We move supplies over field tracks to places where we don't want to send drivers. We need an unmanned, electric, four-wheeled cargo vehicle, which we will run and repair ourselves.

1. Quantity: 200 a year. A mid-priced product; ease of repair counts for more than the last saving.
2. Payload 250 kg. Loaders may leave its centre 400 mm ahead of the deck's middle. Four 600 x 400 mm crates must stand on the deck.
3. 15 km/h on firm level ground, and 2.4 hours of loaded driving on a charge.
4. Climb, descend, stop and stand on 18 degree slopes, loaded.
5. Turn round in a lane 2.4 m wide. Ground clearance at least 180 mm.
6. Mass without load: 435 kg.
7. It travels in covered trailers, 2.4 x 1.6 m inside and 1.6 m high. Two people may prepare it.
8. The operator drives by video and must see over a load 0.9 m high. Fixed equipment: a flat satellite terminal, 298 x 259 x 38 mm, which needs a clear view of the sky under cover, and three antennas on 16 mm studs, up to 376 mm tall.
9. Loading from both ends. People will step on whatever opens: allow 100 kg.
10. It must stop if the link is lost, and a person beside it must be able to stop it. A dead machine must roll away without tools.
11. Battery exchange in the field with hand tools, with the load aboard. The drive must be reachable without stripping the machine.
12. Rain, mud and thrown stones, all year.
13. The maker is a general metalworking firm with cutting, forming, welding, machining and painting, and the usual outside suppliers of castings, mouldings, heat treatment, electronics and catalogue parts.

**Design reasoning**

**Turning in a lane**

The 2.4 m lane settles the steering. For the four crates, with a service hatch between them, I make the deck 1,640 x 1,240 mm. With both axles steered to 30 degrees on a 899 mm wheelbase, the outer deck corner runs at √((779 + 620)² + 820²) = 1,620 mm, a circle of 3.2 m. Turning on the spot, the same corner needs 2.06 m. So I fix the wheels and drive the two sides at different speeds.

This sets the worst wheel loads. My parts add up to 486 kg, so laden weight is 736 kg, or 7,200 N. On the spot, each side needs 3,600 N x 0.33 m x 899/1,417 = about 750 N m times the tyres' friction. An 18 degree climb needs 7,200 x sin 18 x 0.33/2 = 367 N m a side, plus about 79 for rolling drag at 7 %.

I leave out springs: at this speed the 660 x 210 tyres must do the work. A rigid frame will lift a wheel on rough ground, so either wheel must be able to take its side's whole torque.

**Two drives in a narrow hull**

Motors in the hubs would each have to give that whole torque, which doubles the installed drive and puts four motors, brakes and leads in the mud. I use one bought 5 kW, 48 V motor a side, inside the hull, chained to both wheels. It gives 16 N m rated and 40 peak. Two spur stages (63/21 and 60/18) and a 31/14 chain stage make 22.1:1. At 92 % that is 326 N m rated and 815 peak a side, enough to turn on the spot with friction up to 1.08.

One drive is 400 mm long from mount to encoder. The mounts face each other 480 mm apart, so two drives won't fit end to end. The gear stages therefore step each motor 181.5 mm forward or back of the output shaft, and the motors lie side by side.

With one wheel pulling alone, the chain carries 815/0.094 = 8.7 kN. A 12B chain breaks at about 29 kN. A half-inch chain on the same teeth would see 13 kN against about 18. The overhung sprocket then loads the 6208 output bearing with 8.7 x 148/75 = 17 kN, near its static rating of about 19. I accept that as a rare peak.

Each axle turns in two taper bearings, back to back. With a rear wheel off the ground, the front wheel on that side carries half the laden weight, 368 kg. A side force equal to that weight, at 330 mm radius, and the weight's own small lever put about 1,210 N m into the axle. Through the two hub keyseats that is about 270 MPa, below the yield of quenched and tempered 42CrMo4. The keyseats' notches, the drive torque and fatigue from repeated turns aren't in that sum; they have to be worked out before release, and may call for a thicker axle. The housings slide 20 mm on the side plates to tension the chains.

**Stopping without pitching over**

With the load 400 mm forward, the joint centre lies 313 mm behind the front axle and about 0.6 m up, so the machine tips at about 0.5 g. A single brake with half as much again as the pull on 18 degrees, to allow for wear, would give 0.46 g, or 0.53 with the rolling drag, and exceed that. I use spring brakes on the motors in two stages. The first, 20 N m, gives 2 x 20 x 22.1/0.33 = 2.7 kN, or 0.37 g. The second adds 12 N m three seconds later. Together they give 4.3 kN, against 2.2 kN of pull on 18 degrees. Down that slope the first has only 0.45 kN to spare, and stops 6.6 km/h in those three seconds; any faster, the second could tip the machine. Brakes a tenth weak leave 0.18 kN, enough for 2.6 km/h. The board must therefore read the slope from a tilt sensor of its own, which isn't in the model yet, and bring speed and braking down with it, to 2.5 km/h and 0.1 g at 18 degrees; how far wear and heat weaken the brakes is to be tested. Each tenth of a second that they take to close adds 1.1 km/h down that slope, so the speed limit must come down by what is measured.

Four stop buttons, one through each gate and one on each edge of the deck, open one loop that drops the power contactor and first brake stages. On a lost link the board ramps the motors down first. Two handles in the rear bay release the brakes by cable.

**Hull, deck and arch**

At 200 a year I want no press tools or moulds, so the structure is sawn tube and laser-cut plate, welded in jigs and painted. Side plates of 6 mm S355 carry the axles; a folded 3 mm belly joins them. Frames above are 30 mm square tube, 2 mm thick, with 1.5 mm for the rails. Gear cases are milled aluminium. Gears are hobbed and case-hardened 16MnCr5. The floor is 3 mm aluminium on steel bearers.

A single mast on the centre line would stand in the load space or in a gateway, since both ends open. I take an arch of 48.3 mm pipe outside the rails, which also protects the cables. Two M8 bolts a side hold it upright; spring latches hold it while they go in. It folds rearward 70 degrees onto rubber rests. The satellite terminal lies under an ASA lid.

The gates hinge down onto two cord stays each. A 100 kg person in the middle of the edge pulls each stay with 981 x 545/155/2 = 1.7 kN; doubled for a step, 3.5 kN. At a corner one stay can take three times that, still within the cord's 15.

**Power, cables and service**

Sealing the whole hull would trap heat, so it is vented and drained, and the electrical units are sealed themselves. Two fans draw air over the controllers and blow it down on the motors. The 51.8 V, 120 Ah pack feeds a 225 A fuse, isolator, contactor and two motor controllers. Arch cables run through legs, hollow pivots and conduits to plugs under a deck hatch.

The pack is 290 mm wide. At its height the tyres leave 316 mm between them, so it slides out sideways once its plugs, the left middle panel and one holder are off. Motor, pinion and brake leave together through a belly hatch, and the reducer stays in place.

Assembly starts with the painted hull. Axle units and reducers go in, then chains, equipment tray and battery. The deck follows, then arch, gates, panels and wheels.

**Against the needs**

- **Payload and crates:** met for room, with 629 mm between hatch and gate and 1,180 mm between the rails. The hatch and conduits take the deck's middle, and the crates stand on floor screws whose heads rise 6 mm. Frame strength is to be tested.
- **Speed:** met, 3,000/22.1 rpm on a 330 mm radius gives 16.9 km/h.
- **Running time:** to be tested. 6,216 Wh at an estimated 2,400 W gives 2.6 h; soft ground will shorten it. At 15 km/h a 7 % drag takes 7,200 x 0.07 x 4.17/0.92 = 2.3 kW at the motor shafts, and the brake coils 90 W. Of the 2.59 kW that 2.4 h allows, this leaves too little for motor losses and electronics, so on such ground it must drive slower or have a larger pack.
- **Slopes:** torque and holding met. The climb needs 446 N m a side, above the rated 326, so its length depends on motor heat, to be tested. Stopping downhill waits for the tilt sensor, and stopping is missed for tall loads: my tipping figure puts the load's centre at floor level. An evenly filled load 0.9 m high, 400 mm forward, lowers it to about 0.4 g, and the first brake stage with the rolling drag gives 0.44, so such a load must be balanced between front and rear. Gear friction and brakes a tenth strong make that 0.37 x 1.1/0.92 + 0.07 = 0.51 g. Down 18 degrees this needs 0.51 x 750/cos 18 = 402 mm to the front axle, not 313, so the wheelbase must grow by 180 mm, and the belly and its hatches with it. With the axles there, the chains would run into the nose rods' sleeves, so nose, rods, towing eyes and chain lengths have to be laid out anew. That adds mass and 11 % to the turning torque, so the peak turns the machine up to a friction of 0.98, not 1.08.
- **Turning and clearance:** met, 2.06 m and 212 mm under the hatch screws. On the longer wheelbase the tyres' corners run outermost, at 2 x √(863² + 641²) = 2.15 m. Above a tyre friction of 0.43, or 0.39 on that wheelbase, a laden turn on the spot needs more than the rated torque, so heat in repeated turns is to be tested.
- **Mass:** missed, 486 kg against 435. Hull and deck make up 186 of it. Aluminium rails and gates would save only part and cost more, and the longer wheelbase adds some: can you accept the excess?
- **Trailer:** met folded, antennas included: 2.09 x 1.44 m and 1.43 m high.
- **View:** met, with two cameras. A 0.9 m load at the front gate hides the ground ahead of the bumper for 4.1 m from the arch camera's upper lens and 4.7 m from the lower. At the 0.3 g to which the board limits normal braking, a stop from full speed takes 3.7 m before any delay in the link. So a second camera, in a steel hood under the front bumper's bar and clear of the open gate, shows that ground from 0.4 m ahead. When mud covers it, the operator must drive slower with such a load.
- **Terminal and antennas:** met for fit; reception through the lid is to be tested.
- **Loading and stepping:** both ends open and the stays suffice; the gate frame is to be tested. At a corner the doubled step, 2 x 981 N x 220 mm, puts about 280 MPa into a 1.5 mm end post if it stands alone, against 235 for S235. The post needs a thicker wall, unless a frame calculation shows that the rails share enough.
- **Stopping and rolling away:** met, except as said under Slopes. Buttons at the rear and on the left alone would leave a person at the front or on the right without one, so each end and each side has its own.
- **Service:** battery exchange met, though the pack weighs 48 kg and needs two people. Motors, brakes, chains and axle sprockets are reached from below, through the belly hatches. A whole reducer follows its motor through the same hatch, once the chains are off and its sprocket and mount bolts are out through the side grille. Slid inward and turned crosswise, it takes 356 x 182 mm of the 430 x 310 opening.
- **Weather:** to be tested. The unsprung ride on the load is too.
- **Volume and price:** the processes suit 200 a year; not costed.

The model that follows doesn't have the longer wheelbase yet. It can't be released without that, the tilt sensor, proof that the axles and gate end posts are strong enough, and your answer on the mass.

design.py (build123d, millimetres) builds the pieces and their assembly, and ends with product, the parts list, where each made piece names the folder of its shop programs. Its other words: bodies: what moves as one, the first standing still; joins: how the copies of a body hold; joints: a tree, each at 0 in the pose drawn; stops: copies that meet at the end of a range; couples: gears, screws, belts and cables; rolls: how it runs on the floor; cables: drawn only; order: each copy with the way it comes from, and how far; show: about six seconds of the product at work; along: threaded on before the wire is fixed; slings: cloth or cord fast to two bodies; carries: the load of its use; yearly: how many are made in a year; spec: the ratings, loads, sizes and flows of such a product; drives: what moves each axis; tools: tool points with their payload; tolerances: datums, sizes and fits that matter, by piece. Part 1 of 5:

FILE: design.py
"""UGV a skid-steered electric cargo carrier. X points forward, Y left, Z up."""
import itertools
import math

from build123d import *


# Stock
TUBE, TUBE_R = 30, 3  # square tube of all frames
HALF = TUBE / 2
FRAME_WALL, RAIL_WALL = 2, 1.5
PIPE, PIPE_WALL = 48.3, 2.6  # DN40
THIN_PIPE, THIN_WALL = 33.7, 2  # DN25
CLEAR = {3: 3.4, 4: 4.5, 6: 6.6, 8: 9, 10: 11, 12: 13.5}
TIGHT, SNUG = 0.015, 0.03  # m5 on shafts; N7 in housings and P9 in keyseats
SLIP, SHRINK = 0.02, 0.05  # H7 round the reducer's bearings; s6 under gears and wheel hubs, which go on hot and carry the reversing torque by their grip
SPROCKET_PLAY = 0.02  # g6 under the sprockets, which wear, and come off cold
RIVET_NUT = {6: (9, 14), 10: (13, 19)}  # body diameter and length
CLINCH = {4: (5.4, 7.9, 2), 6: (8.7, 11, 4)}  # hole, body diameter and height
LARGE_WASHER, THICK_WASHER, M16_HOLE = (6.4, 18, 1.6), (6.4, 17, 3), 16.3

# Wheels
AXLE_Z, WHEEL_X, WHEEL_Y = 330, 449.5, 548
TYRE_W, LUGS, LUG_H, WALL_RIB_R = 210, 18, 14, 258
BEAD_R, BEAD_Z, LIP_R, RIM_T = 190.5, 82.5, 208, 3  # 6.5J x 15
DISC_Z, DISC_T, VENTS, VENT_R = 27, 5, 16, 150
WHEEL_BOLTS, WHEEL_PCD, PILOT, DISC_HOLE_D = 8, 114.3, 66, 9

# Hull
HULL_X, HULL_Y, BELLY_Z, BELLY_X, NOSE = 780, 330, 218, 490, 32
NOSE_Z = BELLY_Z + (HULL_X - BELLY_X) * math.tan(math.radians(NOSE))
SIDE_T, BELLY_T, SKIN_T, PANEL_T = 6, 3, 1.5, 2
WAIST_Z, TOP_Z = 465, 705  # middles of the two frames
TUB_Z = WAIST_Z - HALF
FRAME_X, FRAME_Y, INNER_Y = HULL_X - HALF, HULL_Y - HALF, HULL_Y - TUBE
POST_Z, POST_L, POST_SCREWS = (WAIST_Z + TOP_Z) / 2, TOP_Z - WAIST_Z - TUBE, (-85, 0, 85)
SEAM_X, PANEL_Z = 215, 455
MID_SCREWS, END_SCREW, CORNER_SCREW = (-195, -65, 65, 195), 235, 690
GRILLE_X, GRILLE_Z, GRILLE_T, SCREEN_T = 150, (220, 425), 3, 0.8
GRILLE_SCREWS = [(x, z) for x in (-135, 135) for z in (235, 410)]
WINDOW = (236, 172, 326)  # behind the grille: width, height, middle
ROD_X, ROD_Z, ROD_D, ROD_WALL, SLEEVE_D, SLEEVE_WALL, SLEEVE_L = 640, 282, 30, 2, 38, 3.8, 50
TOW_EYE, DRAIN_D = (745, 355), 10
NOSE_HOLES = [(310, y) for y in (-250, -110, 110, 250)] + [(170, y) for y in (-110, 110)]  # up the slope, across
DRAINS = [(x, y) for x in (-450, 450) for y in (-285, 285)]  # under the chains
BELLY_HATCH, BELLY_HATCH_X, BELLY_LAP, COVER_DRAINS = (310, 430), 305, 20, [(120, -170), (120, 170)]  # to reach brakes, filler plugs, chains and axle sprockets
BELLY_ROW, BELLY_COLUMN = ((side + BELLY_LAP) / 2 for side in BELLY_HATCH)
BELLY_SCREWS = [(x * BELLY_ROW, y * BELLY_COLUMN) for x, y in [*itertools.product((-1, 0, 1), (-1, 1)), *itertools.product((-1, 1), (-1 / 3, 1 / 3))]]
BUMPER_X, BUMPER_Z, BUMPER_BEVEL, BUMPER_ROOT, BUMPER_STAY_Y = 850, 425, 50, 660, 180
BUMPER_Y = HULL_Y + HALF
BUMPER_BAR_L, BUMPER_CORNER_L = 2 * (BUMPER_Y - BUMPER_BEVEL), BUMPER_BEVEL * math.sqrt(2)
BUMPER_ARM_L, BUMPER_STAY_L = BUMPER_X - BUMPER_BEVEL - BUMPER_ROOT, BUMPER_X - HALF - HULL_X
HOOD, FRONT_CAMERA, FRONT_CAMERA_AT = (55, 66, 60, 3), (38, 60, 44), (824, 381)  # under the front bumper: the hood's length, width, height and wall; the camera, and its back's middle
HOOD_X, FRONT_CAMERA_SCREWS = BUMPER_X + HALF - HOOD[0] / 2, (10, 28)  # screws measured from the camera's back, in both cheeks
BAY_X, BAY_LIP, SWITCH_WALL = 560, 30, 2
INLET, INLETS, INLET_PITCH, INLET_Z = (130, 8), 21, 15, 565  # cooling air enters by slots in the rear bay's wall
LOUVRE, LOUVRE_BLADES, LOUVRE_SCREWS = (340, 146, 1.5), (8, 16, 10), [(x, y) for x in (-162, 162) for y in (-55, 55)]  # blades: count, pitch, height
MOUNT_Y, MOUNT_T, MOUNT_X, MOUNT_TOP, STAY_T, TIE_W, TIE_T = 240, 8, 110, 425, 5, 40, 8

# Axle units, measured outward from the middle of the hull
CHAIN_Y, TOOTH_T = (302, 270), 11.1
SPROCKET_IN, SPROCKET_OUT = CHAIN_Y[1] - TOOTH_T / 2, CHAIN_Y[0] + TOOTH_T / 2
PITCH, ROLLER, LINKS, PINION_N, SPROCKET_N = 19.05, 12.07, 70, 14, 31  # ISO 606 12B-1
TAPER_BUSH, BUSH_TAPER, BUSH_SCREW, SPROCKET_HUB = (85.7, 44.5), 4, (12.7, 25), 108  # size 2517: large end and length; degrees a side; its two set screws
AXLE_END = SPROCKET_OUT - TAPER_BUSH[1]
SEAT_D, JOURNAL_D, COLLAR_D, CUP_D, TAPER_T = 35, 40, 50, 80, 19.75  # bearings 30208
CUP_Y, HOUSING_END, HOUSING_D, HOUSING_WAIST, HOUSING_BORE = (362, 500), 530, 95, 80, 70
CONE_Y = (CUP_Y[0] - TAPER_T, CUP_Y[1] + TAPER_T)
SEAL_W, TRACK_L, TRACK_BORE, CORD, CORD_ROOM, NUT_T = 8, 22, 40.05, 2, (43.2, 2.7), 9  # the inner seal runs on a sleeve, with an O-ring under it
TRACK_Y, FLANGE_SEAT, NIPPLE_Y = CONE_Y[0] - TRACK_L, 90, 410
HUB_IN, HUB_FACE, HUB_END, HUB_D, HUB_T = 535, WHEEL_Y + DISC_Z, 592, 140, 12
FLANGE_W, FLANGE_H, FLANGE_T, TRAVEL, NECK = 170, 190, 10, 20, 12.7  # square neck of DIN 603 M12
HOUSING_BOLTS = [(x, z) for x in (-55, 55) for z in (-76, 76)]
JACK_X, JACK_Y, JACK_BLOCK = 108, 352, (16, 30, 36)
WASHER_D, WASHER_T, END_TAP, END_DRILL = 56, 8, 28, 35
KEYS = {40: (12, 8, 45, 5), 35: (10, 8, 36, 5), 30: (8, 7, 18, 4), 19: (6, 6, 16, 3.5)}  # DIN 6885 by shaft: width, height, length, depth
SEAT_KEY_Y, HUB_KEY_Y = (SPROCKET_IN + SPROCKET_OUT) / 2, (HUB_IN + HUB_END) / 2

# Reducer, measured outward from the face that lies on the mount
LOW, HIGH = (2.5, 18, 60), (2, 21, 63)  # module, pinion, wheel
BACKLASH = 0.12
LAY_X = LOW[0] * (LOW[1] + LOW[2]) / 2
MOTOR_X = LAY_X + HIGH[0] * (HIGH[1] + HIGH[2]) / 2
CASE_R, CASE_WALL, FLOOR_Z, SPLIT_Z, COVER_T, END_PLAY = (94, 72), 14, -20, -78, 20, 0.4
SPIGOT_D, SPIGOT_H, SEAL_D, MOUNT_R = 96, 7, 62, 70  # the drive sprocket passes the hole for the spigot
BALLS = {"6208": (40, 80, 18), "6206": (30, 62, 16), "6205": (25, 52, 15), "6204": (20, 47, 14)}
GEAR_Z, LAY_PINION_Z, LAY_WHEEL_Z, PINION_Z = (-54, -24), (-55.5, -22.5), (-75, -57), (SPLIT_Z, -56)
GEAR_COLLAR, GEAR_HUB, LAY_HUB, LAY_SEAT, MOTOR_SHAFT = 48, 56, 41, 30, 19
PINION_BORE = MOTOR_SHAFT - 0.02  # shrunk on
GEAR_KEY_Z, LAY_KEY_Z = -50, -67
LAY_TURN = 180 / LOW[1]  # half a pitch, so that the teeth mesh
MOTOR_PILOT, MOTOR_PCD, MOTOR_L, MOTOR_D, STACK = 70, 190, 210, 170, (-165, -45)
MOTOR_EAR, MOTOR_FLANGE_T, MOTOR_TAP = 13, 13, 14  # its square flange is screwed on from outside, and its pinion passes the pilot
BRAKE_D, BRAKE_L, BRAKE_PCD, ENCODER_T, DISC_D = 150, 72, 132, 6, 115
YOKE_Z, YOKE_R, YOKE_W, YOKE_T, LEVER_R, LEVER_SWING = 26, BRAKE_D / 2 + 4, 16, 3, 105, 10  # the brake's hand release
CASE_SINK, DOWEL_D, DOWEL_L, DOWEL_SLOT, FILLER, FILLER_D = 18, 6, 16, 8, (0, 66), 10


def ring(radius, count, start=0, x=0):
    return [(x + radius * math.cos(a), radius * math.sin(a)) for k in range(count) for a in [math.radians(start + 360 * k / count)]]


def on_wall(end, angle):
    """A point in the middle of the gear case's wall, at its output (0) or motor (1) end."""
    return ring(CASE_R[end] - CASE_WALL / 2, 1, angle, end * MOTOR_X)[0]


def on_side(share, side):
    """The same along one of its straight walls."""
    angle = side * math.degrees(math.acos((CASE_R[0] - CASE_R[1]) / MOTOR_X))
    return tuple(a + share * (b - a) for a, b in zip(on_wall(0, angle), on_wall(1, angle)))


CASE_SCREWS = [on_wall(0, a) for a in (90, 155, 205, 270)] + [on_side(0.5, s) for s in (1, -1)] + [on_wall(1, a) for a in (75, 0, -75)]
DOWELS, JACKING_HOLES = [on_wall(0, 180), on_wall(1, 38)], [on_side(0.25, s) for s in (1, -1)]
DOWEL_LINE = math.degrees(math.atan2(DOWELS[1][1] - DOWELS[0][1], DOWELS[1][0] - DOWELS[0][0]))  # in the case, the second dowel has a slot along it
MOUNT_SCREWS, MOTOR_SCREWS, BRAKE_SCREWS = ring(MOUNT_R, 4, 45), ring(MOTOR_PCD / 2, 4, 45, MOTOR_X), ring(BRAKE_PCD / 2, 3, 90)

# Tray and what stands on it
TRAY_X, TRAY_Y, TRAY_T, TRAY_H, TRAY_HOLE = BAY_X - 3, INNER_Y - 3, 3, 26, 10  # its holes take up the welded ledges' places
LEDGE_X, LEDGE_Y, LEDGE_W, LEDGE_T = (-450, -170, 170, 450), 280, 40, 6
GUARD_X, GUARD_Y, GUARD_Z, SHELF_X, SHELF_Z = 335, 243, 226, 480, TUB_Z + SKIN_T
TRAY_Z, CLINCH_D, FOOT_T = SHELF_Z + TRAY_T, CLINCH[6][0], 6
BATTERY, TOE, GRIP = (290, 480, 196), (170, 18, 12), (110, 34, 120)  # the pack passes over the waist rail, and between the tyres
GUIDE_T, GUIDE_H, GUIDE_LIP, GUIDE_L, GUIDE_X, GUIDE_FOOT = 3, 30, 25, 570, 123, 31
GUIDE_HOLES = [(GUIDE_X - 20, y) for y in (-200, 0, 200)]
PAD, PAD_T, PAD_FITTED, PAD_Y = (160, 12), 8, 6, 9.5
HOLDER_T, HOLDER_L, HOLDER_W, HOLDER_H, HOLDER_HOLES = 3, 176, 51, GUIDE_H + TOE[2] + PAD_FITTED, [(-70, 38), (70, 38)]
BATTERY_Z = TRAY_Z + GUIDE_H
SOCKET_X, SOCKET_D, SOCKET_L, SOCKETS = -110, 26, 32, {"right minus": 82, "left minus": 114, "charge": 146, "plus": 178}  # on its left end
FAN, FAN_AT, FAN_DUCT, FAN_HUB, FAN_BLADES = (120, 120, 38), (212, -37), 116, 54, 7  # over the middle of a motor
FAN_SCREWS = list(itertools.product((-52.5, 52.5), repeat=2))
GROMMET, GROMMET_BORE, GROMMET_HOLE = (350, -70), 50, 58
CONTROLLER, CONTROLLER_AT, STUD_Y, STUD_H = (170, 120, 55), (420, -190), 33, 15
STUDS = {"U": -70, "V": -35, "W": 0, "plus": 35, "minus": 70}
SIGNALS = {"encoder": (-60, -35), "CAN": (-20, -35), "fan": (20, -35), "sensors": (-52, -5), "release": (-18, -5)}
CONVERTER, CONVERTER_AT = (150, 90, 45), (-420, -185)
CONTACTOR, CONTACTOR_AT, RESERVE, RESERVE_AT = (64, 64, 70), (-450, -60), (70, 120, 60), (-320, -60)
FUSES, FUSE_Y, FUSE_Z, POST_D = {"Main fuse": (36, 110, 30), "Branch fuse": (26, 60, 24)}, {"Main fuse": -110, "Branch fuse": -240}, 676, 16  # on the rear bay's wall, over the isolator
FEET = {"Controller": [(x, y) for x in (-95, 95) for y in (-45, 45)], "Converter": [(-85, 0), (85, 0)], "Contactor": [(0, -41), (0, 41)], "Reserve": [(0, -70), (0, 70)],
        "Main fuse": [(0, -65), (0, 65)], "Branch fuse": [(0, -40), (0, 40)], "Box": [(x, y) for x in (-82, 82) for y in (-115, 115)]}
BOX, BOX_AT, BOX_WALL, BUFFER_H, BOSS_H = (200, 260, 90), (430, 115), 4, 15, 14
BOX_Z = TRAY_Z + BUFFER_H
BOX_LID_SCREWS = [(x, y) for x in (-93, 93) for y in (-123, 123)]
BOARD, BOARD_AT = (85, 186, 1.6), (-36, -10)
BOARD_HOLES = [(x, y) for x in (-37.5, 37.5) for y in (-88, -37.5, 12.5, 88)] + [(-37.5, 62.5), (37.5, 45)]
PLUG_X, PLUG_PITCH = -31, 25
PLUGS = {name: (PLUG_X, (k - 3) * PLUG_PITCH) for k, name in enumerate(("right brake", "right CAN", "supply", "contactor", "stop", "left CAN", "left brake"))}
INNER_PLUGS = {"receiver": (-PLUG_X, -70), "video": (-PLUG_X, -22), "router": (-PLUG_X, 28), "data": (-PLUG_X, 62)}
GLANDS = {name: (BOARD_AT[1] + y, 46) for name, (x, y) in PLUGS.items()}
SIDE_STOP_PLUG = (PLUG_X, PLUGS["stop"][1] + 6)  # the far pins of the same plug
STOP_PLUGS = {"front stop": (-18, -85), "right stop": (-18, -40.5)}  # behind the row of the others
GLANDS |= {name: (y, 73) for name, y in (("right antenna", -72), ("video antenna", -29), ("camera", -4), ("side stop", BOARD_AT[1] + SIDE_STOP_PLUG[1]), ("left antenna", 53), ("satellite", 78), ("front camera", 100), *((name, BOARD_AT[1] + y) for name, (x, y) in STOP_PLUGS.items()))}
RADIOS = {"Receiver": ((40, 30, 14), (62, -72)), "Video unit": ((56, 64, 26), (62, -10)), "Router": ((56, 66, 26), (62, 66))}
SWITCH_Z, SWITCH_Y, PANEL_HOLE = 620, {"Isolator": -210, "Charge socket": 210}, 22.3  # each amid an opening of the gate
ISOLATOR_HOLE, ISOLATOR_T, ISOLATOR_STUDS, ISOLATOR_DEPTH = 52, 4, 13, 42
ISOLATOR_SCREWS = [(x, y) for x in (-27, 27) for y in (-27, 27)]
HANDLE_AT, HANDLE_PULL, HANDLE_FOOT = (-640, 210), 20, -14  # the brakes' release handles, in the rear bay's floor

# Emergency stops: one through the middle of each gate, one on each edge of the deck
STOP_W, STOP_WALL, STOP_BASE_H, STOP_H, STOP_HEAD, STOP_RISE, STOP_GUARD, STOP_DEPTH = 68, 3, 27, 53, 40, 39, 30, 20
STOP_PLATE, STOP_SCREWS = (76, 76, 6), [(x, y) for x in (-27, 27) for y in (-20, 20)]
STOP_INLET, GLAND_ROOM, STOP_COLLAR = (0, -15), 23, (90, 3, 100)  # the cable leaves by the back; the side ones stand in steel collars: width, wall, length
REAR_STOP, BAY_GLAND_Y = (3 - FRAME_X, TOP_Z - HALF - STOP_PLATE[1] / 2), -STOP_INLET[1]

# Deck
DECK_X, DECK_Y, DECK_Z, FLOOR_T, FLOOR_Y = 820, 620, 735, 3, 600
FLOOR_TOP = DECK_Z + HALF + FLOOR_T
RAIL_Y, RAIL_Z, CORNER_X = DECK_Y - HALF, (775, 995), DECK_X - HALF
RAIL_L, RAIL_TOP, RAIL_FOOT = 2 * (DECK_X - TUBE), RAIL_Z[1] + HALF, RAIL_Z[0] - HALF
RAIL_POST_L, RAIL_MID = RAIL_Z[1] - RAIL_Z[0] - TUBE, sum(RAIL_Z) / 2
BEARER_X, END_POST_X, ODD_POST_X = 280, CORNER_X - TUBE, -585
BEARERS = (BEARER_X, 445, 610, FRAME_X)  # the floor spans 135 between them
OUTRIGGERS, OUTRIGGER_L = (-735, -BEARER_X, BEARER_X, 735), DECK_Y - TUBE - HULL_Y
DECK_BOLTS, FLOOR_SCREWS, EDGE_SCREW_Y, ACCESS_D = (-620, -120, 120, 620), (-720, -210, 210, 720), 565, 19
RAIL_PAD = (50, 18, RAIL_FOOT - DECK_Z - HALF)
HATCH, HATCH_H, HATCH_T, HATCH_LIP, HATCH_GAP, HATCH_SCREW_X, HATCH_SCREW_Z, KNOB_AT = 316, 85, 2, 28, 4, 90, 72, (70, 20)
BRACE_LEAN, BRACE_TOP, CAP_T, CAP_BACK, CAP_FORK, CAP_SEAT = 30, 1425, 6, -38, 28, (22, 4)
BRACE_L = (BRACE_TOP - RAIL_TOP) / math.cos(math.radians(BRACE_LEAN))
BRACE_X = 17.5 + (BRACE_TOP - RAIL_TOP) / 2 * math.tan(math.radians(BRACE_LEAN))
HOOK_Z, HOOK_T, GUSSET_T = 850, 5, 3
SHOE_T, SHOE_H, VENT_Z, BOARD_POINTS, GATE_POINTS = 2, 35, 995, (-50, 15, 80), (-80, -20)  # fixing points for side boards, blanked with screws
SHOE_Z = RAIL_FOOT + SHOE_H / 2
GASKET_T, COLLAR_T = HATCH_GAP + 2, 3
SIDE_STOP, DUCT_HOLE, DUCT_EXIT = (BEARER_X, DECK_Z - STOP_INLET[1]), 20, (100, 16)  # the side stop's cable runs inside outrigger and bearer

# Gates
GATE_GAP, GATE_POSTS, BAR_Y, SILL_Z = 3, (-300, 0, 300), (-315, -105, 105, 315), 505
GATE_Y = DECK_Y - TUBE - GATE_GAP
BAR_L = RAIL_FOOT - SILL_Z - HALF
HINGE_X, HINGE_Y, HINGE_L, HINGE_TAP, LUG_T, SHOULDER_L = HULL_X + HALF, 250, 40, 20, 8, 10
PIN_Z, PIN_D, PIN_GRIP, PIN_PULL, KEEPER = 935, 8, 70, 85, (12, 1.5, 45)
CORNER_CAP_T, CORNER_Z = 2, RAIL_MID - 1
GATE_OPEN, STAY_Y, STAY_LUG, STAY_DROP = 88, 285, (24, 6), 18  # two cord stays bear the open gate, just over the bumper
ROPE_D, ROPE_LOOP, FORK, FORK_PIN = 5, 32, (18, 15, 70), 8  # its radius as it hangs in the bay; a fork end's width, thickness and length
STAY_ENDS = [(FRAME_X, TOP_Z - HALF - STAY_DROP), (CORNER_X, RAIL_FOOT - STAY_DROP)]  # on the hull, on the gate
STAY_L = round((Vector(HINGE_X, WAIST_Z) + (Vector(STAY_ENDS[1]) - Vector(HINGE_X, WAIST_Z)).rotate(Axis.Z, -GATE_OPEN) - Vector(STAY_ENDS[0])).length, 1)

# Arch
PIVOT_Z, PIVOT_PLATE, PIVOT_T, PIVOT_SCREW_X = 890, 190, 4, 73
PIVOT_D, PIVOT_FLANGE_T, PIVOT_HUB_D, PIVOT_HUB_L, PIVOT_SPIGOT = 126, 6, 68, 22, 56
PIVOT_SCREWS = ring(51, 4, 45)
BUSH = (40, 44, 30, 52, 2)  # bore, outside, length, flange, its thickness
PIVOT_FACE = DECK_Y + PIVOT_T
BUSH_FACE = PIVOT_FACE + PIVOT_HUB_L + BUSH[4]
NECK_L, NECK_BORE, FLOAT = 4, 32, 0.5
SHORT_R, LONG_R = 38, 57  # butt-weld elbows EN 10253
LEG_Y = BUSH_FACE + NECK_L + SHORT_R
LEG_TOP, HEAD_T, HEAD_X, HEAD_W, FORWARD_X, FORWARD_R = 1720, 6, (-56, 166), 62, 105, 55
LEG_FOOT, HEAD_Z = PIVOT_Z + SHORT_R, LEG_TOP + 2 * HEAD_T
HEAD_BOLTS = [(x, y) for x in (-43, 55, 153) for y in (-19, 19)]
LATCH_Z, LATCH_T, LATCH_X, LATCH_REACH = BRACE_TOP + CAP_T + CAP_SEAT[1], 6, 58, 140
BOLT_OFF, BOLT_D, BOLT_LIFT, BOLT_BITE, BOLT_BEVEL, BOLT_LAND = 46, 12, 20, 6, 45, 1  # the bevel is 11 high; on its arc the bolt meets the cap 7.3 over its tip
FLANGE_BOLTS, REST_BOLTS = ([(s * (LATCH_X - CAP_SEAT[0] / 2), y) for y in (-19, LATCH_REACH - 12)] for s in (1, -1))
REST_X, REST_T, LATCH_SLEEVE = -64, 10, (9, 1)
LATCH_CASE_Z, LATCH_CASE_H, LATCH_SCREWS, LATCH_PINS = 1463, 104, (1490, 1525, 1555), (1475, 1538)
CROSS_Z, CROSS_L, FORWARD_Z = HEAD_Z + LONG_R, 2 * (LEG_Y - LONG_R), HEAD_Z + 74
CONDUIT_Y, CONDUIT_END = 270, DECK_Y - 10
CONDUIT_L, DROP_L = CONDUIT_END - CONDUIT_Y - LONG_R, PIVOT_Z - LONG_R - DECK_Z
BASE_Z, BASE_T, BASE_X, BASE_W = FORWARD_Z + THIN_PIPE / 2, 5, (-60, 150), 100
PACKER = (BASE_Z - CROSS_Z - PIPE / 2, 80, 6)
HOUSING_Z, HOUSING_X, HOUSING_L = BASE_Z + BASE_T, 30, 340
TROUGH_FOOT, TROUGH_Y, TROUGH_SLOPE, TROUGH_H, END_T, LID_T, LID_LIP = 58, 165, 40, 105, 2, 2, 16
TROUGH_KNEE = (TROUGH_Y - TROUGH_FOOT) * math.tan(math.radians(TROUGH_SLOPE))
LID_SCREW, LENS_WINDOW, LENS_Z, CAMERA_SCREWS = (157, 70), (76, 76), 48, [(-49, 14), (49, 14)]
TERMINAL, TERMINAL_X, SPACER_L = (298, 259, 38), 15, 62
TERMINAL_SCREWS, HOUSING_HOLE, EXIT_Y = [(x, y) for x in (-45, 60) for y in (-35, 35)], 55, 350
CABLE_HOLE, CABLE_BORE, TROUGH_DRAIN = 25, 19, (-140, 0)
CLAMP, CLAMP_Y, CLAMP_PITCH, ANTENNA_T = (86, 30, 33), (405, 615), 66, 4
ANTENNA_Y, VIDEO_ANTENNA, ANTENNA_Z = 560, (45, 455), CROSS_Z + CLAMP[2] + ANTENNA_T
TIES, TIED_AT, TIE_BAND, BAND_Y, FORWARD_BAND_Y = (-190, -80, 80, 170, 260), PIPE / 2 + 3.2, (7.6, 1.8), 335, 110

# Catalogue parts
P_CLIP_D = 25  # diameter of the cable, pipe or hose that it holds
P_CLIP_W = 15  # width of the steel band
P_CLIP_T = 1  # thickness of the band
P_CLIP_LINER = 1.8  # thickness of the rubber under the band
P_CLIP_BEND = 1.5  # inner radius of the upper leg's bend
P_CLIP_HOLE = 6.4  # screw hole
P_CLIP_HX = 23.5  # from the bundle's axis to the screw
P_CLIP_END = 31  # from the bundle's axis to the legs' end
P_CLIP_RUN = 9.45  # straight rubber on the lower leg
P_CLIP_ARC = 302  # how far the rubber goes round the loop
P_CLIP_WIDE = 17.4  # width over the rubber
RUBBER_GROMMET_HOLE = 20  # hole in the panel
RUBBER_GROMMET_T = 1.5  # panel thickness
RUBBER_GROMMET_BORE = 15  # bore, for the cable
RUBBER_GROMMET_OD = 25  # flange diameter
RUBBER_GROMMET_F = 2  # flange thickness, each side
RUBBER_GROMMET_H = 5.5  # height over all
RUBBER_GROMMET_SKIN = 0  # skin that closes the bore at the outer face, 0 if open
CLIP_OUT, CLIP_LEGS = P_CLIP_D / 2 + P_CLIP_LINER + P_CLIP_T, 2 * P_CLIP_T + 0.2

UP = (Align.CENTER, Align.CENTER, Align.MIN)
DOWN = (Align.CENTER, Align.CENTER, Align.MAX)
FACES = {"+Y": (0, 1, 0), "-Y": (0, -1, 0), "+Z": (0, 0, 1), "-Z": (0, 0, -1)}


def rivet_holes(stations, face, size=6):
    return [{"x": x, "face": face, "d": RIVET_NUT[size][0], "sink": RIVET_NUT[size][0] + 1} for x in stations]


def plain_holes(stations, face, d):
    return [{"x": x, "face": face, "d": d} for x in stations]


def in_line(holes, **more):
    """Drilled after welding, through two frames that are clamped together."""
    return [{**hole, "in_line": True, **more} for hole in holes]


def pin_holes(x):
    return in_line([hole for face in ("-Y", "+Y") for hole in plain_holes([x], face, PIN_D + 0.5)], reamed=True)


PANEL_STATIONS = (-END_SCREW, *MID_SCREWS, END_SCREW)
DUCT_HOLES = [hole for face in ("+Y", "-Y") for hole in plain_holes([-BEARER_X], face, DUCT_HOLE)]
SQUARE_TUBES = {  # length along the middle, wall, mitres, holes
    "Waist rail": (2 * FRAME_X, FRAME_WALL, (45, -45), rivet_holes(PANEL_STATIONS, "-Y")),
    "Top rail": (2 * FRAME_X, FRAME_WALL, (45, -45), rivet_holes((-CORNER_SCREW, *PANEL_STATIONS, CORNER_SCREW), "-Y") + in_line(rivet_holes(DECK_BOLTS, "+Z", 10))),
    "End rail": (2 * FRAME_Y, FRAME_WALL, (45, -45), []),
    "Hull post": (POST_L, FRAME_WALL, (0, 0), rivet_holes([0], "+Y")),
    "Hull end post": (POST_L, FRAME_WALL, (0, 0), rivet_holes(POST_SCREWS, "-Y")),
    "Bumper bar": (BUMPER_BAR_L, FRAME_WALL, (22.5, -22.5), []),
    "Bumper corner": (BUMPER_CORNER_L, FRAME_WALL, (22.5, -22.5), plain_holes([0], "-Y", 5)),
    "Bumper arm": (BUMPER_ARM_L, FRAME_WALL, (0, -22.5), []),
    "Bumper stay": (BUMPER_STAY_L, FRAME_WALL, (0, 0), []),
    "Deck sill": (2 * HULL_X, FRAME_WALL, (0, 0), rivet_holes(FLOOR_SCREWS, "+Z") + plain_holes(DECK_BOLTS, "+Z", ACCESS_D + 3) + DUCT_HOLES + in_line(plain_holes(DECK_BOLTS, "-Z", CLEAR[10]))),
    "Stop edge": (2 * HULL_X, FRAME_WALL, (0, 0), DUCT_HOLES[:1] + plain_holes([-BEARER_X], "-Y", GLAND_ROOM)),
    "Deck bearer": (2 * INNER_Y, FRAME_WALL, (0, 0), []),
    "Cable bearer": (2 * INNER_Y, FRAME_WALL, (0, 0), plain_holes(DUCT_EXIT[:1], "+Y", DUCT_EXIT[1])),
    "Outrigger": (OUTRIGGER_L, FRAME_WALL, (0, 0), rivet_holes([EDGE_SCREW_Y - HULL_Y - OUTRIGGER_L / 2], "+Z")),
    "Side rail": (RAIL_L, RAIL_WALL, (0, 0), rivet_holes((-PIVOT_SCREW_X, PIVOT_SCREW_X), "-Y")),
    "Rail post": (RAIL_POST_L, RAIL_WALL, (0, 0), []),
    "Rail end post": (RAIL_POST_L, RAIL_WALL, (0, 0), rivet_holes(BOARD_POINTS, "-Y")),
    "Corner post": (2 * (CORNER_Z - RAIL_FOOT), RAIL_WALL, (0, 0), rivet_holes([SHOE_Z - CORNER_Z], "-Y") + plain_holes([VENT_Z - CORNER_Z], "-Y", 5) + pin_holes(PIN_Z - CORNER_Z)),
    "Brace tube": (BRACE_L, RAIL_WALL, (BRACE_LEAN, BRACE_LEAN), []),
    "Gate rail": (2 * GATE_Y, RAIL_WALL, (0, 0), []),
    "Gate end post": (RAIL_POST_L, RAIL_WALL, (0, 0), rivet_holes(GATE_POINTS, "+Y") + pin_holes(PIN_Z - RAIL_MID)),
    "Gate bar": (BAR_L, RAIL_WALL, (0, 0), []),
    "Gate sill": (2 * HULL_Y, FRAME_WALL, (0, 0), []),
}
ROUND_TUBES = {  # length, diameter, wall, holes
    "Nose rod": (2 * HULL_Y, ROD_D, ROD_WALL, []),
    "Rod sleeve": (SLEEVE_L, SLEEVE_D, SLEEVE_WALL, []),
    "Pin keeper": (KEEPER[2], KEEPER[0], KEEPER[1], []),
    "Conduit": (CONDUIT_L, PIPE, PIPE_WALL, []),
    "Conduit drop": (DROP_L, PIPE, PIPE_WALL, []),
    "Arch leg": (LEG_TOP - LEG_FOOT, PIPE, PIPE_WALL, [h for f in ("-Y", "+Y") for h in plain_holes([z - (LEG_TOP + LEG_FOOT) / 2 for z in LATCH_SCREWS], f, LATCH_SLEEVE[0] + 0.2)]),
    "Latch sleeve": (PIPE, *LATCH_SLEEVE, []),  # takes the screw's pull, and keeps its thread from the cables
    "Cross tube": (CROSS_L, PIPE, PIPE_WALL, plain_holes((-ANTENNA_Y, ANTENNA_Y), "+Z", CABLE_HOLE) + plain_holes((-EXIT_Y, EXIT_Y), "-Y", CABLE_HOLE)),
}


# ---- Features that many pieces share

def hole_mouth(hole, size):
    """Where a hole enters a tube's face, and the way out."""
    out = Vector(FACES[hole["face"]])
    return Vector(hole["x"], 0, 0) + out * size / 2, out


def wall_holes(holes, size, depth):
    with BuildPart() as drills:
        for hole in holes:
            at, out = hole_mouth(hole, size)
            with Locations(Plane(at, z_dir=out)):
                Cylinder(hole["d"] / 2, depth, align=DOWN)
                if "sink" in hole:
                    Cone(hole["d"] / 2, hole["sink"] / 2, (hole["sink"] - hole["d"]) / 2, align=DOWN)
    return drills.part


def square_tube(name):
    length, wall, mitres, holes = SQUARE_TUBES[name]
    drills = wall_holes(holes, TUBE, HALF) if holes else None
    with BuildPart() as tube:
        with BuildSketch(Plane.YZ):
            RectangleRounded(TUBE, TUBE, TUBE_R)
            RectangleRounded(TUBE - 2 * wall, TUBE - 2 * wall, TUBE_R - wall, mode=Mode.SUBTRACT)
        extrude(amount=length / 2 + TUBE, both=True)
        for end, mitre in zip((-1, 1), mitres):
            split(bisect_by=Plane((end * length / 2, 0, 0), z_dir=(-end, end * math.tan(math.radians(mitre)), 0)))
        if holes:
            add(drills, mode=Mode.SUBTRACT)
    return tube.part


def round_tube(name):
    length, d, wall, holes = ROUND_TUBES[name]
    drills = wall_holes(holes, d, d / 2) if holes else None
    with BuildPart() as tube:
        with BuildSketch(Plane.YZ):
            Circle(d / 2)
            Circle(d / 2 - wall, mode=Mode.SUBTRACT)
        extrude(amount=length / 2, both=True)
        if holes:
            add(drills, mode=Mode.SUBTRACT)
    return tube.part


def drilled(points, d, low, high):
    """Upright round bars: holes, when they are taken away."""
    with BuildPart() as bars:
        with Locations(*[(x, y, low) for x, y in points]):
            Cylinder(d / 2, high - low, align=UP)
    return bars.part


def outline(points, radius=0):
    with BuildSketch() as shape:
        Polygon(*points, align=None)
        if radius:
            fillet(shape.vertices(), radius)
    return Sketch([f if f.normal_at().Z > 0 else -f for f in shape.faces()])


def plate(shape, t, *holes):
    """A flat piece; holes as (points, diameter)."""
    with BuildPart() as piece:
        with BuildSketch():
            add(shape)
            for points, d in holes:
                with Locations(*points):
                    Circle(d / 2, mode=Mode.SUBTRACT)
        extrude(amount=t)
    return piece.part


def oblong(x0, x1, y0, y1, radius):
    return outline([(x0, y0), (x1, y0), (x1, y1), (x0, y1)], radius)


def folded(points, t, length, plane=Plane.XZ):
    """Sheet bent along a line of corners, with the metal on its left and an inside radius of one thickness."""
    line = [Vector(*p) for p in points]
    left = [Vector(0, 0, 1).cross((b - a).normalized()) for a, b in zip(line, line[1:])]
    inner = [p + (a + b) * t / (1 + a.dot(b)) for p, a, b in zip(line, left[:1] + left, left + left[-1:])]
    with BuildPart() as sheet:
        with BuildSketch(plane) as section:
            Polygon(*line, *inner[::-1], align=None)
            for p, q, a, b in zip(line[1:], inner[1:], left, left[1:]):
                for corner, radius in zip((p, q), (2 * t, t) if a.cross(b).Z > 0 else (t, 2 * t)):
                    fillet(section.vertices().sort_by_distance(corner)[0], radius)
        extrude(amount=length / 2, both=True)
    return sheet.part


def pan(length, width, height, t):
    """A lid with four flanges, lying on its back; outside sizes."""
    edge = 2 * t + 1
    with BuildPart() as lid:
        for size, other, plane in ((length, width, Plane.XZ), (width, length, Plane.YZ)):
            add(folded([(-size / 2, height), (-size / 2, 0), (size / 2, 0), (size / 2, height)], t, other - 2 * edge, plane))
    return lid.part


def turned(profile):
    """A round piece from its half section, as (diameter, z)."""
    with BuildPart() as piece:
        with BuildSketch(Plane.XZ):
            Polygon(*[(d / 2, z) for d, z in profile], align=None)
        revolve(axis=Axis.Z)
    return piece.part


def sleeve(bore, d, low, high):
    return turned([(bore, low), (d, low), (d, high), (bore, high)])


def end_hole(z, way, size=12):
    """The tapped hole in a shaft's end; way: from the end into the shaft."""
    core = size - 1.8
    return turned([(0, z), (size, z), (size, z + way * END_TAP), (core, z + way * END_TAP), (core, z + way * (END_DRILL - 1.9)), (0, z + way * END_DRILL)])


def keyseat(d, z):
    width, height, length, depth = KEYS[d]
    with BuildPart() as seat:
        with BuildSketch(Plane((d / 2 - depth, 0, z), x_dir=(0, 0, 1), z_dir=(1, 0, 0))):
            SlotOverall(length, width - SNUG)
        extrude(amount=height)
    return seat.part


def keyway_top(d):
    return d / 2 - KEYS[d][3] + KEYS[d][1] + 0.3


def keyway(d, low, high, count=1):
    with BuildPart() as slot:
        with Locations(*ring(keyway_top(d) / 2, count)), Locations((0, 0, low)):
            Box(keyway_top(d), KEYS[d][0], high - low, align=UP)
    return slot.part


def tip_diameter(module, teeth):
    return module * (teeth + 2)


def spur_teeth(module, teeth, low, high):
    """An involute spur gear's rim and web, with a tooth on +X."""
    # The hob's fillets at the roots are drawn as corners
    pitch, pressure = module * teeth / 2, math.radians(20)
    base, root, tip = pitch * math.cos(pressure), pitch - 1.25 * module, pitch + module
    involute = lambda a: math.tan(a) - a
    half = lambda r: math.degrees((math.pi * module / 2 - BACKLASH) / 2 / pitch + involute(pressure) - involute(math.acos(min(base / r, 1))))
    start = max(base, root + 0.25 * module)
    radii, edges = [start + (tip - start) * (k / 4) ** 1.5 for k in range(5)], []
    at = lambda r, angle: ring(r, 1, angle)[0]
    for turn in (360 * k / teeth for k in range(teeth)):
        rise, fall = [at(r, turn - half(r)) for r in radii], [at(r, turn + half(r)) for r in radii[::-1]]
        foot, after = half(start) + 20 / teeth, turn + 360 / teeth
        edges += [Edge.make_line(at(root, turn - foot), rise[0]), Edge.make_spline(rise), Edge.make_three_point_arc(rise[-1], at(tip, turn), fall[0]), Edge.make_spline(fall),
                  Edge.make_line(fall[-1], at(root, turn + foot)), Edge.make_line(at(root, turn + foot), at(root, after - foot))]
    with BuildPart() as rim:
        extrude(Pos(0, 0, low) * Face(Wire(edges)), amount=high - low, dir=(0, 0, 1))
    return rim.part


def core(profile, tip, d):
    """A gear blank's section without its toothed rim."""
    return [(d if size == tip else size, z) for size, z in profile]


# ---- Sawn tubes

def make_waist_rail():
    return square_tube("Waist rail")


def make_top_rail():
    return square_tube("Top rail")


def make_end_rail():
    return square_tube("End rail")


def make_hull_post():
    return square_tube("Hull post")


def make_hull_end_post():
    return square_tube("Hull end post")


def make_bumper_bar():
    return square_tube("Bumper bar")


def make_bumper_corner():
    return square_tube("Bumper corner")


def make_bumper_arm():
    return square_tube("Bumper arm")


def make_bumper_stay():
    return square_tube("Bumper stay")


def make_deck_sill():
    return square_tube("Deck sill")


def make_stop_edge():
    return square_tube("Stop edge")


def make_deck_bearer():
    return square_tube("Deck bearer")


def make_cable_bearer():
    return square_tube("Cable bearer")


def make_outrigger():
    return square_tube("Outrigger")


def make_side_rail():
    return square_tube("Side rail")


def make_rail_post():
    return square_tube("Rail post")


def make_rail_end_post():
    return square_tube("Rail end post")


def make_corner_post():
    return square_tube("Corner post")


def make_brace_tube():
    return square_tube("Brace tube")


def make_gate_rail():
    return square_tube("Gate rail")


def make_gate_end_post():
    return square_tube("Gate end post")


def make_gate_bar():
    return square_tube("Gate bar")


def make_gate_sill():
    return square_tube("Gate sill")


def make_nose_rod():
    return round_tube("Nose rod")


def make_rod_sleeve():
    return round_tube("Rod sleeve")


def make_pin_keeper():
    return round_tube("Pin keeper")


def make_conduit():
    return round_tube("Conduit")


def make_conduit_drop():
    return round_tube("Conduit drop")


def make_arch_leg():
    return round_tube("Arch leg")


def make_latch_sleeve():
    return round_tube("Latch sleeve")


def make_cross_tube():
    return round_tube("Cross tube")


# ---- Hull

def make_side_plate():
    with BuildPart() as side:
        with BuildSketch() as face:
            half = [(BELLY_X, BELLY_Z), (HULL_X, NOSE_Z), (HULL_X, TUB_Z)]
            Polygon(*half, *[(-x, z) for x, z in half[::-1]], align=None)
            for (x, z), ear, hole in (((ROD_X, ROD_Z), 56, ROD_D + 0.4), (TOW_EYE, 44, 20)):
                with Locations((x, z + 30), (-x, z + 30)):
                    SlotCenterToCenter(60, ear, rotation=90)
                with Locations((x, z), (-x, z)):
                    Circle(hole / 2, mode=Mode.SUBTRACT)
            with Locations((0, WINDOW[2])):
                RectangleRounded(*WINDOW[:2], 15, mode=Mode.SUBTRACT)
            with Locations((WHEEL_X, AXLE_Z), (-WHEEL_X, AXLE_Z)):
                SlotCenterToCenter(TRAVEL, 64, mode=Mode.SUBTRACT)
                with Locations(*HOUSING_BOLTS):
                    RectangleRounded(NECK + 0.5, NECK + 0.5, 0.5, mode=Mode.SUBTRACT)
            with Locations(*GRILLE_SCREWS):
                Circle(3, mode=Mode.SUBTRACT)
        extrude(amount=SIDE_T)
    return side.part


def make_belly_pan():
    half = [(BELLY_X, 0), (HULL_X, NOSE_Z - BELLY_Z), (HULL_X, TUB_Z - BELLY_Z)]
    with BuildPart() as belly:
        add(folded([(-x, z) for x, z in half[::-1]] + half, BELLY_T, 2 * (HULL_Y - SIDE_T)))
        with Locations(*[Rot(0, 0, a) * Pos(BELLY_X, y, 0) * Rot(0, -NOSE, 0) * Pos(up, 0, 0) for a in (0, 180) for up, y in NOSE_HOLES]):
            Cylinder(DRAIN_D / 2, 4 * BELLY_T, mode=Mode.SUBTRACT)
        with Locations(Location((HULL_X, 0, BUMPER_Z - BELLY_Z), (0, 90, 0))):  # for the front camera's lead
            Cylinder(M16_HOLE / 2, 4 * BELLY_T, mode=Mode.SUBTRACT)
        with BuildSketch():
            with Locations(*DRAINS):
                Circle(DRAIN_D / 2)
            with Locations((BELLY_HATCH_X, 0), (-BELLY_HATCH_X, 0)):
                RectangleRounded(*BELLY_HATCH, 25)
                with Locations(*BELLY_SCREWS):
                    Circle(CLINCH_D / 2)
        extrude(amount=BELLY_T, mode=Mode.SUBTRACT)
    return belly.part


def make_belly_cover():
    return plate(RectangleRounded(*(side + 2 * BELLY_LAP for side in BELLY_HATCH), 10), BELLY_T, (BELLY_SCREWS, 7.5), (COVER_DRAINS, DRAIN_D))


def make_stop_plate():
    return plate(Rectangle(*STOP_PLATE[:2]), STOP_PLATE[2], (STOP_SCREWS, 4), ([STOP_INLET], GLAND_ROOM))


def make_stop_collar():
    """Takes the knocks for a side stop, and stands just proud of its head."""
    width, wall, length = STOP_COLLAR
    with BuildPart() as collar:
        with BuildSketch():
            RectangleRounded(width, width, 2 * wall)
            RectangleRounded(width - 2 * wall, width - 2 * wall, wall, mode=Mode.SUBTRACT)
        extrude(amount=length)
    return collar.part


def make_camera_hood():
    """Hangs under the front bumper's bar, and takes the knocks for the camera between its cheeks."""
    length, width, height, t = HOOD
    with BuildPart() as hood:
        add(folded([(width / 2, -height), (width / 2, 0), (-width / 2, 0), (-width / 2, -height)], t, length, Plane.YZ))
        with Locations(*[Location((FRONT_CAMERA_AT[0] + x - HOOD_X, 0, FRONT_CAMERA_AT[1] - BUMPER_Z + HALF), (90, 0, 0)) for x in FRONT_CAMERA_SCREWS]):
            Cylinder(CLEAR[4] / 2, 2 * width, mode=Mode.SUBTRACT)
    return hood.part


def make_drive_mount():
    shape = oblong(-MOUNT_X, MOUNT_X, BELLY_Z + BELLY_T - AXLE_Z, MOUNT_TOP - AXLE_Z, 0)
    return plate(shape, MOUNT_T, ([(0, 0)], SPIGOT_D + 0.4), (MOUNT_SCREWS, CLEAR[10]))


def make_mount_stay():
    return plate(oblong(-MOUNT_X, MOUNT_X, MOUNT_Y + 3, HULL_Y - SIDE_T, 0), STAY_T)


def make_tie_bar():
    return plate(oblong(-TIE_W / 2, TIE_W / 2, -MOUNT_Y, MOUNT_Y, 0), TIE_T)


def make_tray_ledge():
    return plate(oblong(-LEDGE_W / 2, LEDGE_W / 2, -14, HULL_Y - SIDE_T - LEDGE_Y, 0), LEDGE_T, ([(0, 0)], 6))


def make_jack_block():
    with BuildPart() as block:
        Box(*JACK_BLOCK, align=UP)
        with Locations(Location((0, 0, JACK_Y - HULL_Y), (0, 90, 0))):
            Cylinder(5, JACK_BLOCK[0], mode=Mode.SUBTRACT)
    return block.part


def make_hinge_block():
    with BuildPart() as block:
        Box(TUBE, TUBE, HINGE_L)
        Cylinder(4.25, HINGE_L, mode=Mode.SUBTRACT)
        add(drilled([(0, 0)], 10, HINGE_L / 2 - HINGE_TAP, HINGE_L / 2), mode=Mode.SUBTRACT)
    return block.part


def bay_liner(t):
    """Floor and back of a bay; its lip stiffens the wall and stands close under the deck floor."""
    top = DECK_Z - WAIST_Z - 2
    with BuildPart() as liner:
        add(folded([(BAY_LIP, top), (0, top), (0, 0), (FRAME_X - BAY_X, 0)], t, 2 * (HULL_Y - 1)))
        for side in (1, -1):
            with Locations((0, side * (INNER_Y + TUBE), POST_L)):  # against the top rails
                Box(3 * TUBE, 2 * TUBE, 3 * TUBE, align=UP, mode=Mode.SUBTRACT)
            with Locations((0, side * (INNER_Y - 3 + TUBE), POST_L + TUBE)):  # clear of the deck sills
                Box(3 * TUBE, 2 * TUBE, 3 * TUBE, align=UP, mode=Mode.SUBTRACT)
            with Locations((FRAME_X - BAY_X, side * (INNER_Y - 1 + TUBE), 0)):  # round the end posts
                Box(TUBE + 2, 2 * TUBE, TUBE, mode=Mode.SUBTRACT)
    return liner.part


def make_front_bay():
    with BuildPart() as bay:
        add(bay_liner(SKIN_T))
        with Locations(Location((0, -BAY_GLAND_Y, REAR_STOP[1] - WAIST_Z - HALF), (0, 90, 0))):  # for the front stop's gland
            Cylinder(M16_HOLE / 2, 4 * SKIN_T, mode=Mode.SUBTRACT)
    return bay.part

def make_rear_bay():
    with BuildPart() as bay:
        add(bay_liner(SWITCH_WALL))
        with BuildSketch(Plane.YZ):
            for name, y in SWITCH_Y.items():
                with Locations((-y, SWITCH_Z - WAIST_Z - HALF)):
                    Circle((ISOLATOR_HOLE if name == "Isolator" else PANEL_HOLE) / 2)
                    if name == "Isolator":
                        with Locations(*ISOLATOR_SCREWS):
                            Circle(CLEAR[4] / 2)
            for name, y in FUSE_Y.items():
                for points, d in ((FEET[name], CLEAR[6]), (end_studs(FUSES[name]), POST_D + 2)):
                    with Locations(*[(along - y, FUSE_Z - WAIST_Z - HALF) for _, along in points]):
                        Circle(d / 2)
            with Locations((-BAY_GLAND_Y, REAR_STOP[1] - WAIST_Z - HALF)):
                Circle(M16_HOLE / 2)
            with Locations((0, INLET_Z - WAIST_Z - HALF)):
                with GridLocations(INLET_PITCH, 0, INLETS, 1):
                    SlotOverall(*INLET, rotation=90)
                with Locations(*LOUVRE_SCREWS):
                    Circle(CLEAR[4] / 2)
        extrude(amount=SWITCH_WALL, mode=Mode.SUBTRACT)
        add(drilled([(-HANDLE_AT[0] - BAY_X, s * HANDLE_AT[1]) for s in (-1, 1)], M16_HOLE, 0, SWITCH_WALL), mode=Mode.SUBTRACT)
    return bay.part


MID_PANEL_SCREWS = [(x, z) for x in MID_SCREWS for z in (WAIST_Z, TOP_Z)]
END_PANEL_SCREWS = [(END_SCREW, WAIST_Z), (END_SCREW, TOP_Z), (CORNER_SCREW, TOP_Z)] + [(FRAME_X, POST_Z + z) for z in POST_SCREWS]


def make_middle_panel():
    return plate(oblong(0.5 - SEAM_X, SEAM_X - 0.5, PANEL_Z, TOP_Z + HALF - 1, 2), PANEL_T, (MID_PANEL_SCREWS, 7.5))


def make_end_panel():
    return plate(oblong(SEAM_X + 0.5, HULL_X - 2, PANEL_Z, TOP_Z + HALF - 1, 2), PANEL_T, (END_PANEL_SCREWS, 7.5))


def make_grille():
    middle = [[(22, 388), (42, 410), (38, 418)], [(32, 347), (32, 355), (15, 376)], [(44, 286), (58, 303), (38, 328)], [(30, 232), (30, 272)]]
    beside = [[(42, 392), (52, 380), (80, 386), (80, 418), (54, 418)], [(90, 388), (120, 384), (120, 418), (90, 418)], [(42, 366), (62, 356), (66, 374), (44, 374)],
              [(50, 332), (66, 318), (88, 322), (90, 344), (52, 348)], [(76, 354), (100, 352), (102, 318), (120, 318), (120, 374), (78, 376)], [(70, 286), (112, 286), (112, 308), (70, 308)]]
    with BuildPart() as grille:
        with BuildSketch():
            add(oblong(-GRILLE_X, GRILLE_X, *GRILLE_Z, 4))
            for half in middle:
                add(outline(half + [(-x, z) for x, z in half[::-1]], 4), mode=Mode.SUBTRACT)
            for cell, side in itertools.product(beside, (1, -1)):
                add(outline([(side * x, z) for x, z in cell], 4), mode=Mode.SUBTRACT)
            with Locations((0, 282)):
                Circle(23)
            add(oblong(-30, 30, 232, 272, 4), mode=Mode.SUBTRACT)
            with Locations(*GRILLE_SCREWS):
                Circle(CLEAR[6] / 2, mode=Mode.SUBTRACT)
        extrude(amount=GRILLE_T)
    return grille.part


# ---- Axle unit

AXLE_PROFILE = [(SEAT_D - 2, AXLE_END), (SEAT_D - SPROCKET_PLAY, AXLE_END + 1), (SEAT_D - SPROCKET_PLAY, SPROCKET_OUT), (JOURNAL_D - 2, SPROCKET_OUT), (JOURNAL_D, SPROCKET_OUT + 1),
                (JOURNAL_D, TRACK_Y + 1), (JOURNAL_D - 2, TRACK_Y + 2), (JOURNAL_D - 2, TRACK_Y + 5), (JOURNAL_D + TIGHT, TRACK_Y + 6), (JOURNAL_D + TIGHT, CUP_Y[0]),
                (JOURNAL_D - 1, CUP_Y[0] + 2), (JOURNAL_D - 1, CUP_Y[1] - 2), (JOURNAL_D + TIGHT, CUP_Y[1]), (JOURNAL_D + TIGHT, CONE_Y[1]), (COLLAR_D - 2, CONE_Y[1]), (COLLAR_D, CONE_Y[1] + 2), (COLLAR_D, HUB_IN),
                (JOURNAL_D + SHRINK, HUB_IN), (JOURNAL_D + SHRINK, HUB_END - 2), (JOURNAL_D - 2, HUB_END - 1)]
NUT_THREAD = (SPROCKET_OUT, TRACK_Y + 2)  # M40 x 1.5
HOUSING_OUTSIDE = [(FLANGE_SEAT - 1, HULL_Y), (FLANGE_SEAT, HULL_Y + 0.5), (FLANGE_SEAT, HULL_Y + FLANGE_T), (HOUSING_D, HULL_Y + FLANGE_T), (HOUSING_D, CUP_Y[0] + 6), (HOUSING_WAIST, CUP_Y[0] + 22),
                   (HOUSING_WAIST, CUP_Y[1] - 22), (HOUSING_D, CUP_Y[1] - 6), (HOUSING_D, HOUSING_END - 1), (HOUSING_D - 2, HOUSING_END)]
HOUSING_INSIDE = [(CUP_D + 2, HULL_Y), (CUP_D - SNUG, HULL_Y + 1), (CUP_D - SNUG, CUP_Y[0]), (HOUSING_BORE, CUP_Y[0]), (HOUSING_BORE, CUP_Y[1]), (CUP_D - SNUG, CUP_Y[1]), (CUP_D - SNUG, HOUSING_END - 1),
                  (CUP_D + 2, HOUSING_END)]
NIPPLE = Location((-HOUSING_WAIST / 2, 0, NIPPLE_Y), (0, -90, 0))  # toward the middle of the hull, between it and the tyre
TRACK_OUTSIDE = [(COLLAR_D - 1, TRACK_Y), (COLLAR_D, TRACK_Y + 0.5), (COLLAR_D, CONE_Y[0] - 2), (COLLAR_D - 2, CONE_Y[0])]
TRACK_INSIDE = [(TRACK_BORE + 1, TRACK_Y), (TRACK_BORE, TRACK_Y + 0.5), (TRACK_BORE, CONE_Y[0] - CORD_ROOM[1]), (CORD_ROOM[0], CONE_Y[0] - CORD_ROOM[1]), (CORD_ROOM[0], CONE_Y[0] - 0.4), (CORD_ROOM[0] + 0.8, CONE_Y[0])]
HUB_OUTSIDE = [(PILOT - 2, HUB_IN), (PILOT, HUB_IN + 1), (PILOT, HUB_FACE - HUB_T - 4), (PILOT + 8, HUB_FACE - HUB_T), (HUB_D - 2, HUB_FACE - HUB_T), (HUB_D, HUB_FACE - HUB_T + 1), (HUB_D, HUB_FACE - 1),
               (HUB_D - 2, HUB_FACE), (PILOT, HUB_FACE), (PILOT, HUB_END - 1), (PILOT - 2, HUB_END)]
WHEEL_HOLES = ring(WHEEL_PCD / 2, WHEEL_BOLTS, 22.5)


def bore(d, low, high):
    """A bore's half section with a lead-in at each end."""
    return [(d + 2, low), (d, low + 1), (d, high - 1), (d + 2, high)]


def solid_bar(profile):
    return turned([(0, profile[0][1]), *profile, (0, profile[-1][1])])


def make_axle():
    with BuildPart() as axle:
        add(solid_bar(AXLE_PROFILE))
        add([end_hole(AXLE_PROFILE[-1][1], -1), keyseat(SEAT_D, SEAT_KEY_Y)], mode=Mode.SUBTRACT)
        for turn in (0, 180):  # two keys in the hub: with its partner off the ground, one wheel takes the side's whole torque
            add(keyseat(JOURNAL_D, HUB_KEY_Y), rotation=(0, 0, turn), mode=Mode.SUBTRACT)
    return axle.part


def make_axle_housing():
    """The flange is welded on against its shoulder; both are then faced as one, and the seats are bored and ground."""
    with BuildPart() as housing:
        add(turned(HOUSING_OUTSIDE + HOUSING_INSIDE[::-1]))
        with Locations(NIPPLE):
            Cylinder(3, HOUSING_WAIST / 2, align=DOWN, mode=Mode.SUBTRACT)
    return housing.part


def make_seal_sleeve():
    """The inner seal's track. It also brings the lock nut out of the side plate's slot, where a hook spanner reaches it."""
    return turned(TRACK_OUTSIDE + TRACK_INSIDE[::-1])


def make_axle_flange():
    with BuildPart() as flange:
        with BuildSketch():
            RectangleRounded(FLANGE_W, FLANGE_H, 20)
            Circle(FLANGE_SEAT / 2 + 0.2, mode=Mode.SUBTRACT)
            with Locations(*HOUSING_BOLTS):
                RectangleRounded(TRAVEL + CLEAR[12], CLEAR[12], 1, mode=Mode.SUBTRACT)
        extrude(amount=FLANGE_T)
    return flange.part


def make_wheel_hub():
    with BuildPart() as hub:
        add(turned(HUB_OUTSIDE + bore(JOURNAL_D, HUB_IN, HUB_END)[::-1]))
        add(keyway(JOURNAL_D, HUB_IN, HUB_END, 2), mode=Mode.SUBTRACT)
        add(drilled(WHEEL_HOLES, 12, HUB_FACE - HUB_T, HUB_FACE), mode=Mode.SUBTRACT)
    return hub.part


def make_end_washer():
    return plate(Circle(WASHER_D / 2), WASHER_T, ([(0, 0)], CLEAR[12]))


# ---- Reducer

OUTPUT_END, OUTPUT_SHOULDER = SPROCKET_OUT - MOUNT_Y - 1, SPROCKET_IN - MOUNT_Y
OUTPUT_PROFILE = [(28, SPLIT_Z - 16), (30 + TIGHT, SPLIT_Z - 15), (30 + TIGHT, SPLIT_Z + 0.5), (SEAT_D - 2, SPLIT_Z + 0.5), (SEAT_D + SHRINK, SPLIT_Z + 1.5), (SEAT_D + SHRINK, GEAR_Z[1]),
                  (GEAR_COLLAR, GEAR_Z[1]), (GEAR_COLLAR, FLOOR_Z), (JOURNAL_D + TIGHT, FLOOR_Z),
                  (JOURNAL_D + TIGHT, OUTPUT_SHOULDER - 1.5), (JOURNAL_D - 1, OUTPUT_SHOULDER), (SEAT_D - SPROCKET_PLAY, OUTPUT_SHOULDER), (SEAT_D - SPROCKET_PLAY, OUTPUT_END - 1), (SEAT_D - 2, OUTPUT_END)]
LAY_TIP = tip_diameter(*LOW[:2])
LAY_PROFILE = [(23, SPLIT_Z - 15), (25 + TIGHT, SPLIT_Z - 14), (25 + TIGHT, SPLIT_Z + 0.5), (LAY_SEAT - 1, SPLIT_Z + 0.5), (LAY_SEAT + SHRINK, SPLIT_Z + 1), (LAY_SEAT + SHRINK, LAY_PINION_Z[0]), (LAY_TIP, LAY_PINION_Z[0]), (LAY_TIP, LAY_PINION_Z[1]),
               (32, LAY_PINION_Z[1]), (32, FLOOR_Z), (25 + TIGHT, FLOOR_Z), (25 + TIGHT, FLOOR_Z + 14), (23, FLOOR_Z + 15)]
GEAR_TIP, WHEEL_TIP, PINION_TIP = tip_diameter(LOW[0], LOW[2]), tip_diameter(HIGH[0], HIGH[2]), tip_diameter(*HIGH[:2])
GEAR_OUTSIDE = [(GEAR_HUB - 10, SPLIT_Z), (GEAR_HUB, SPLIT_Z + 5), (GEAR_HUB, GEAR_Z[0]), (GEAR_TIP, GEAR_Z[0]), (GEAR_TIP, GEAR_Z[1])]
GEAR_HOLES, GEAR_HOLE_D = ring(46, 8, 22.5), 24
WHEEL_OUTSIDE = [(LAY_HUB - 1, SPLIT_Z), (LAY_HUB, SPLIT_Z + 0.5), (LAY_HUB, LAY_WHEEL_Z[0]), (WHEEL_TIP, LAY_WHEEL_Z[0]), (WHEEL_TIP, LAY_WHEEL_Z[1]), (LAY_HUB, LAY_WHEEL_Z[1]), (LAY_HUB, LAY_PINION_Z[0])]
LAY_HOLES, LAY_HOLE_D = ring(39, 6, 30), 22
PINION_OUTSIDE = [(PINION_TIP, PINION_Z[0]), (PINION_TIP, PINION_Z[1])]
CASE_SEATS = [(0, BALLS["6208"]), (LAY_X, BALLS["6205"])]
COVER_SEATS = [(0, BALLS["6206"]), (LAY_X, BALLS["6205"])]
COVER_Z, DOWEL_DEPTH = SPLIT_Z - COVER_T, 10
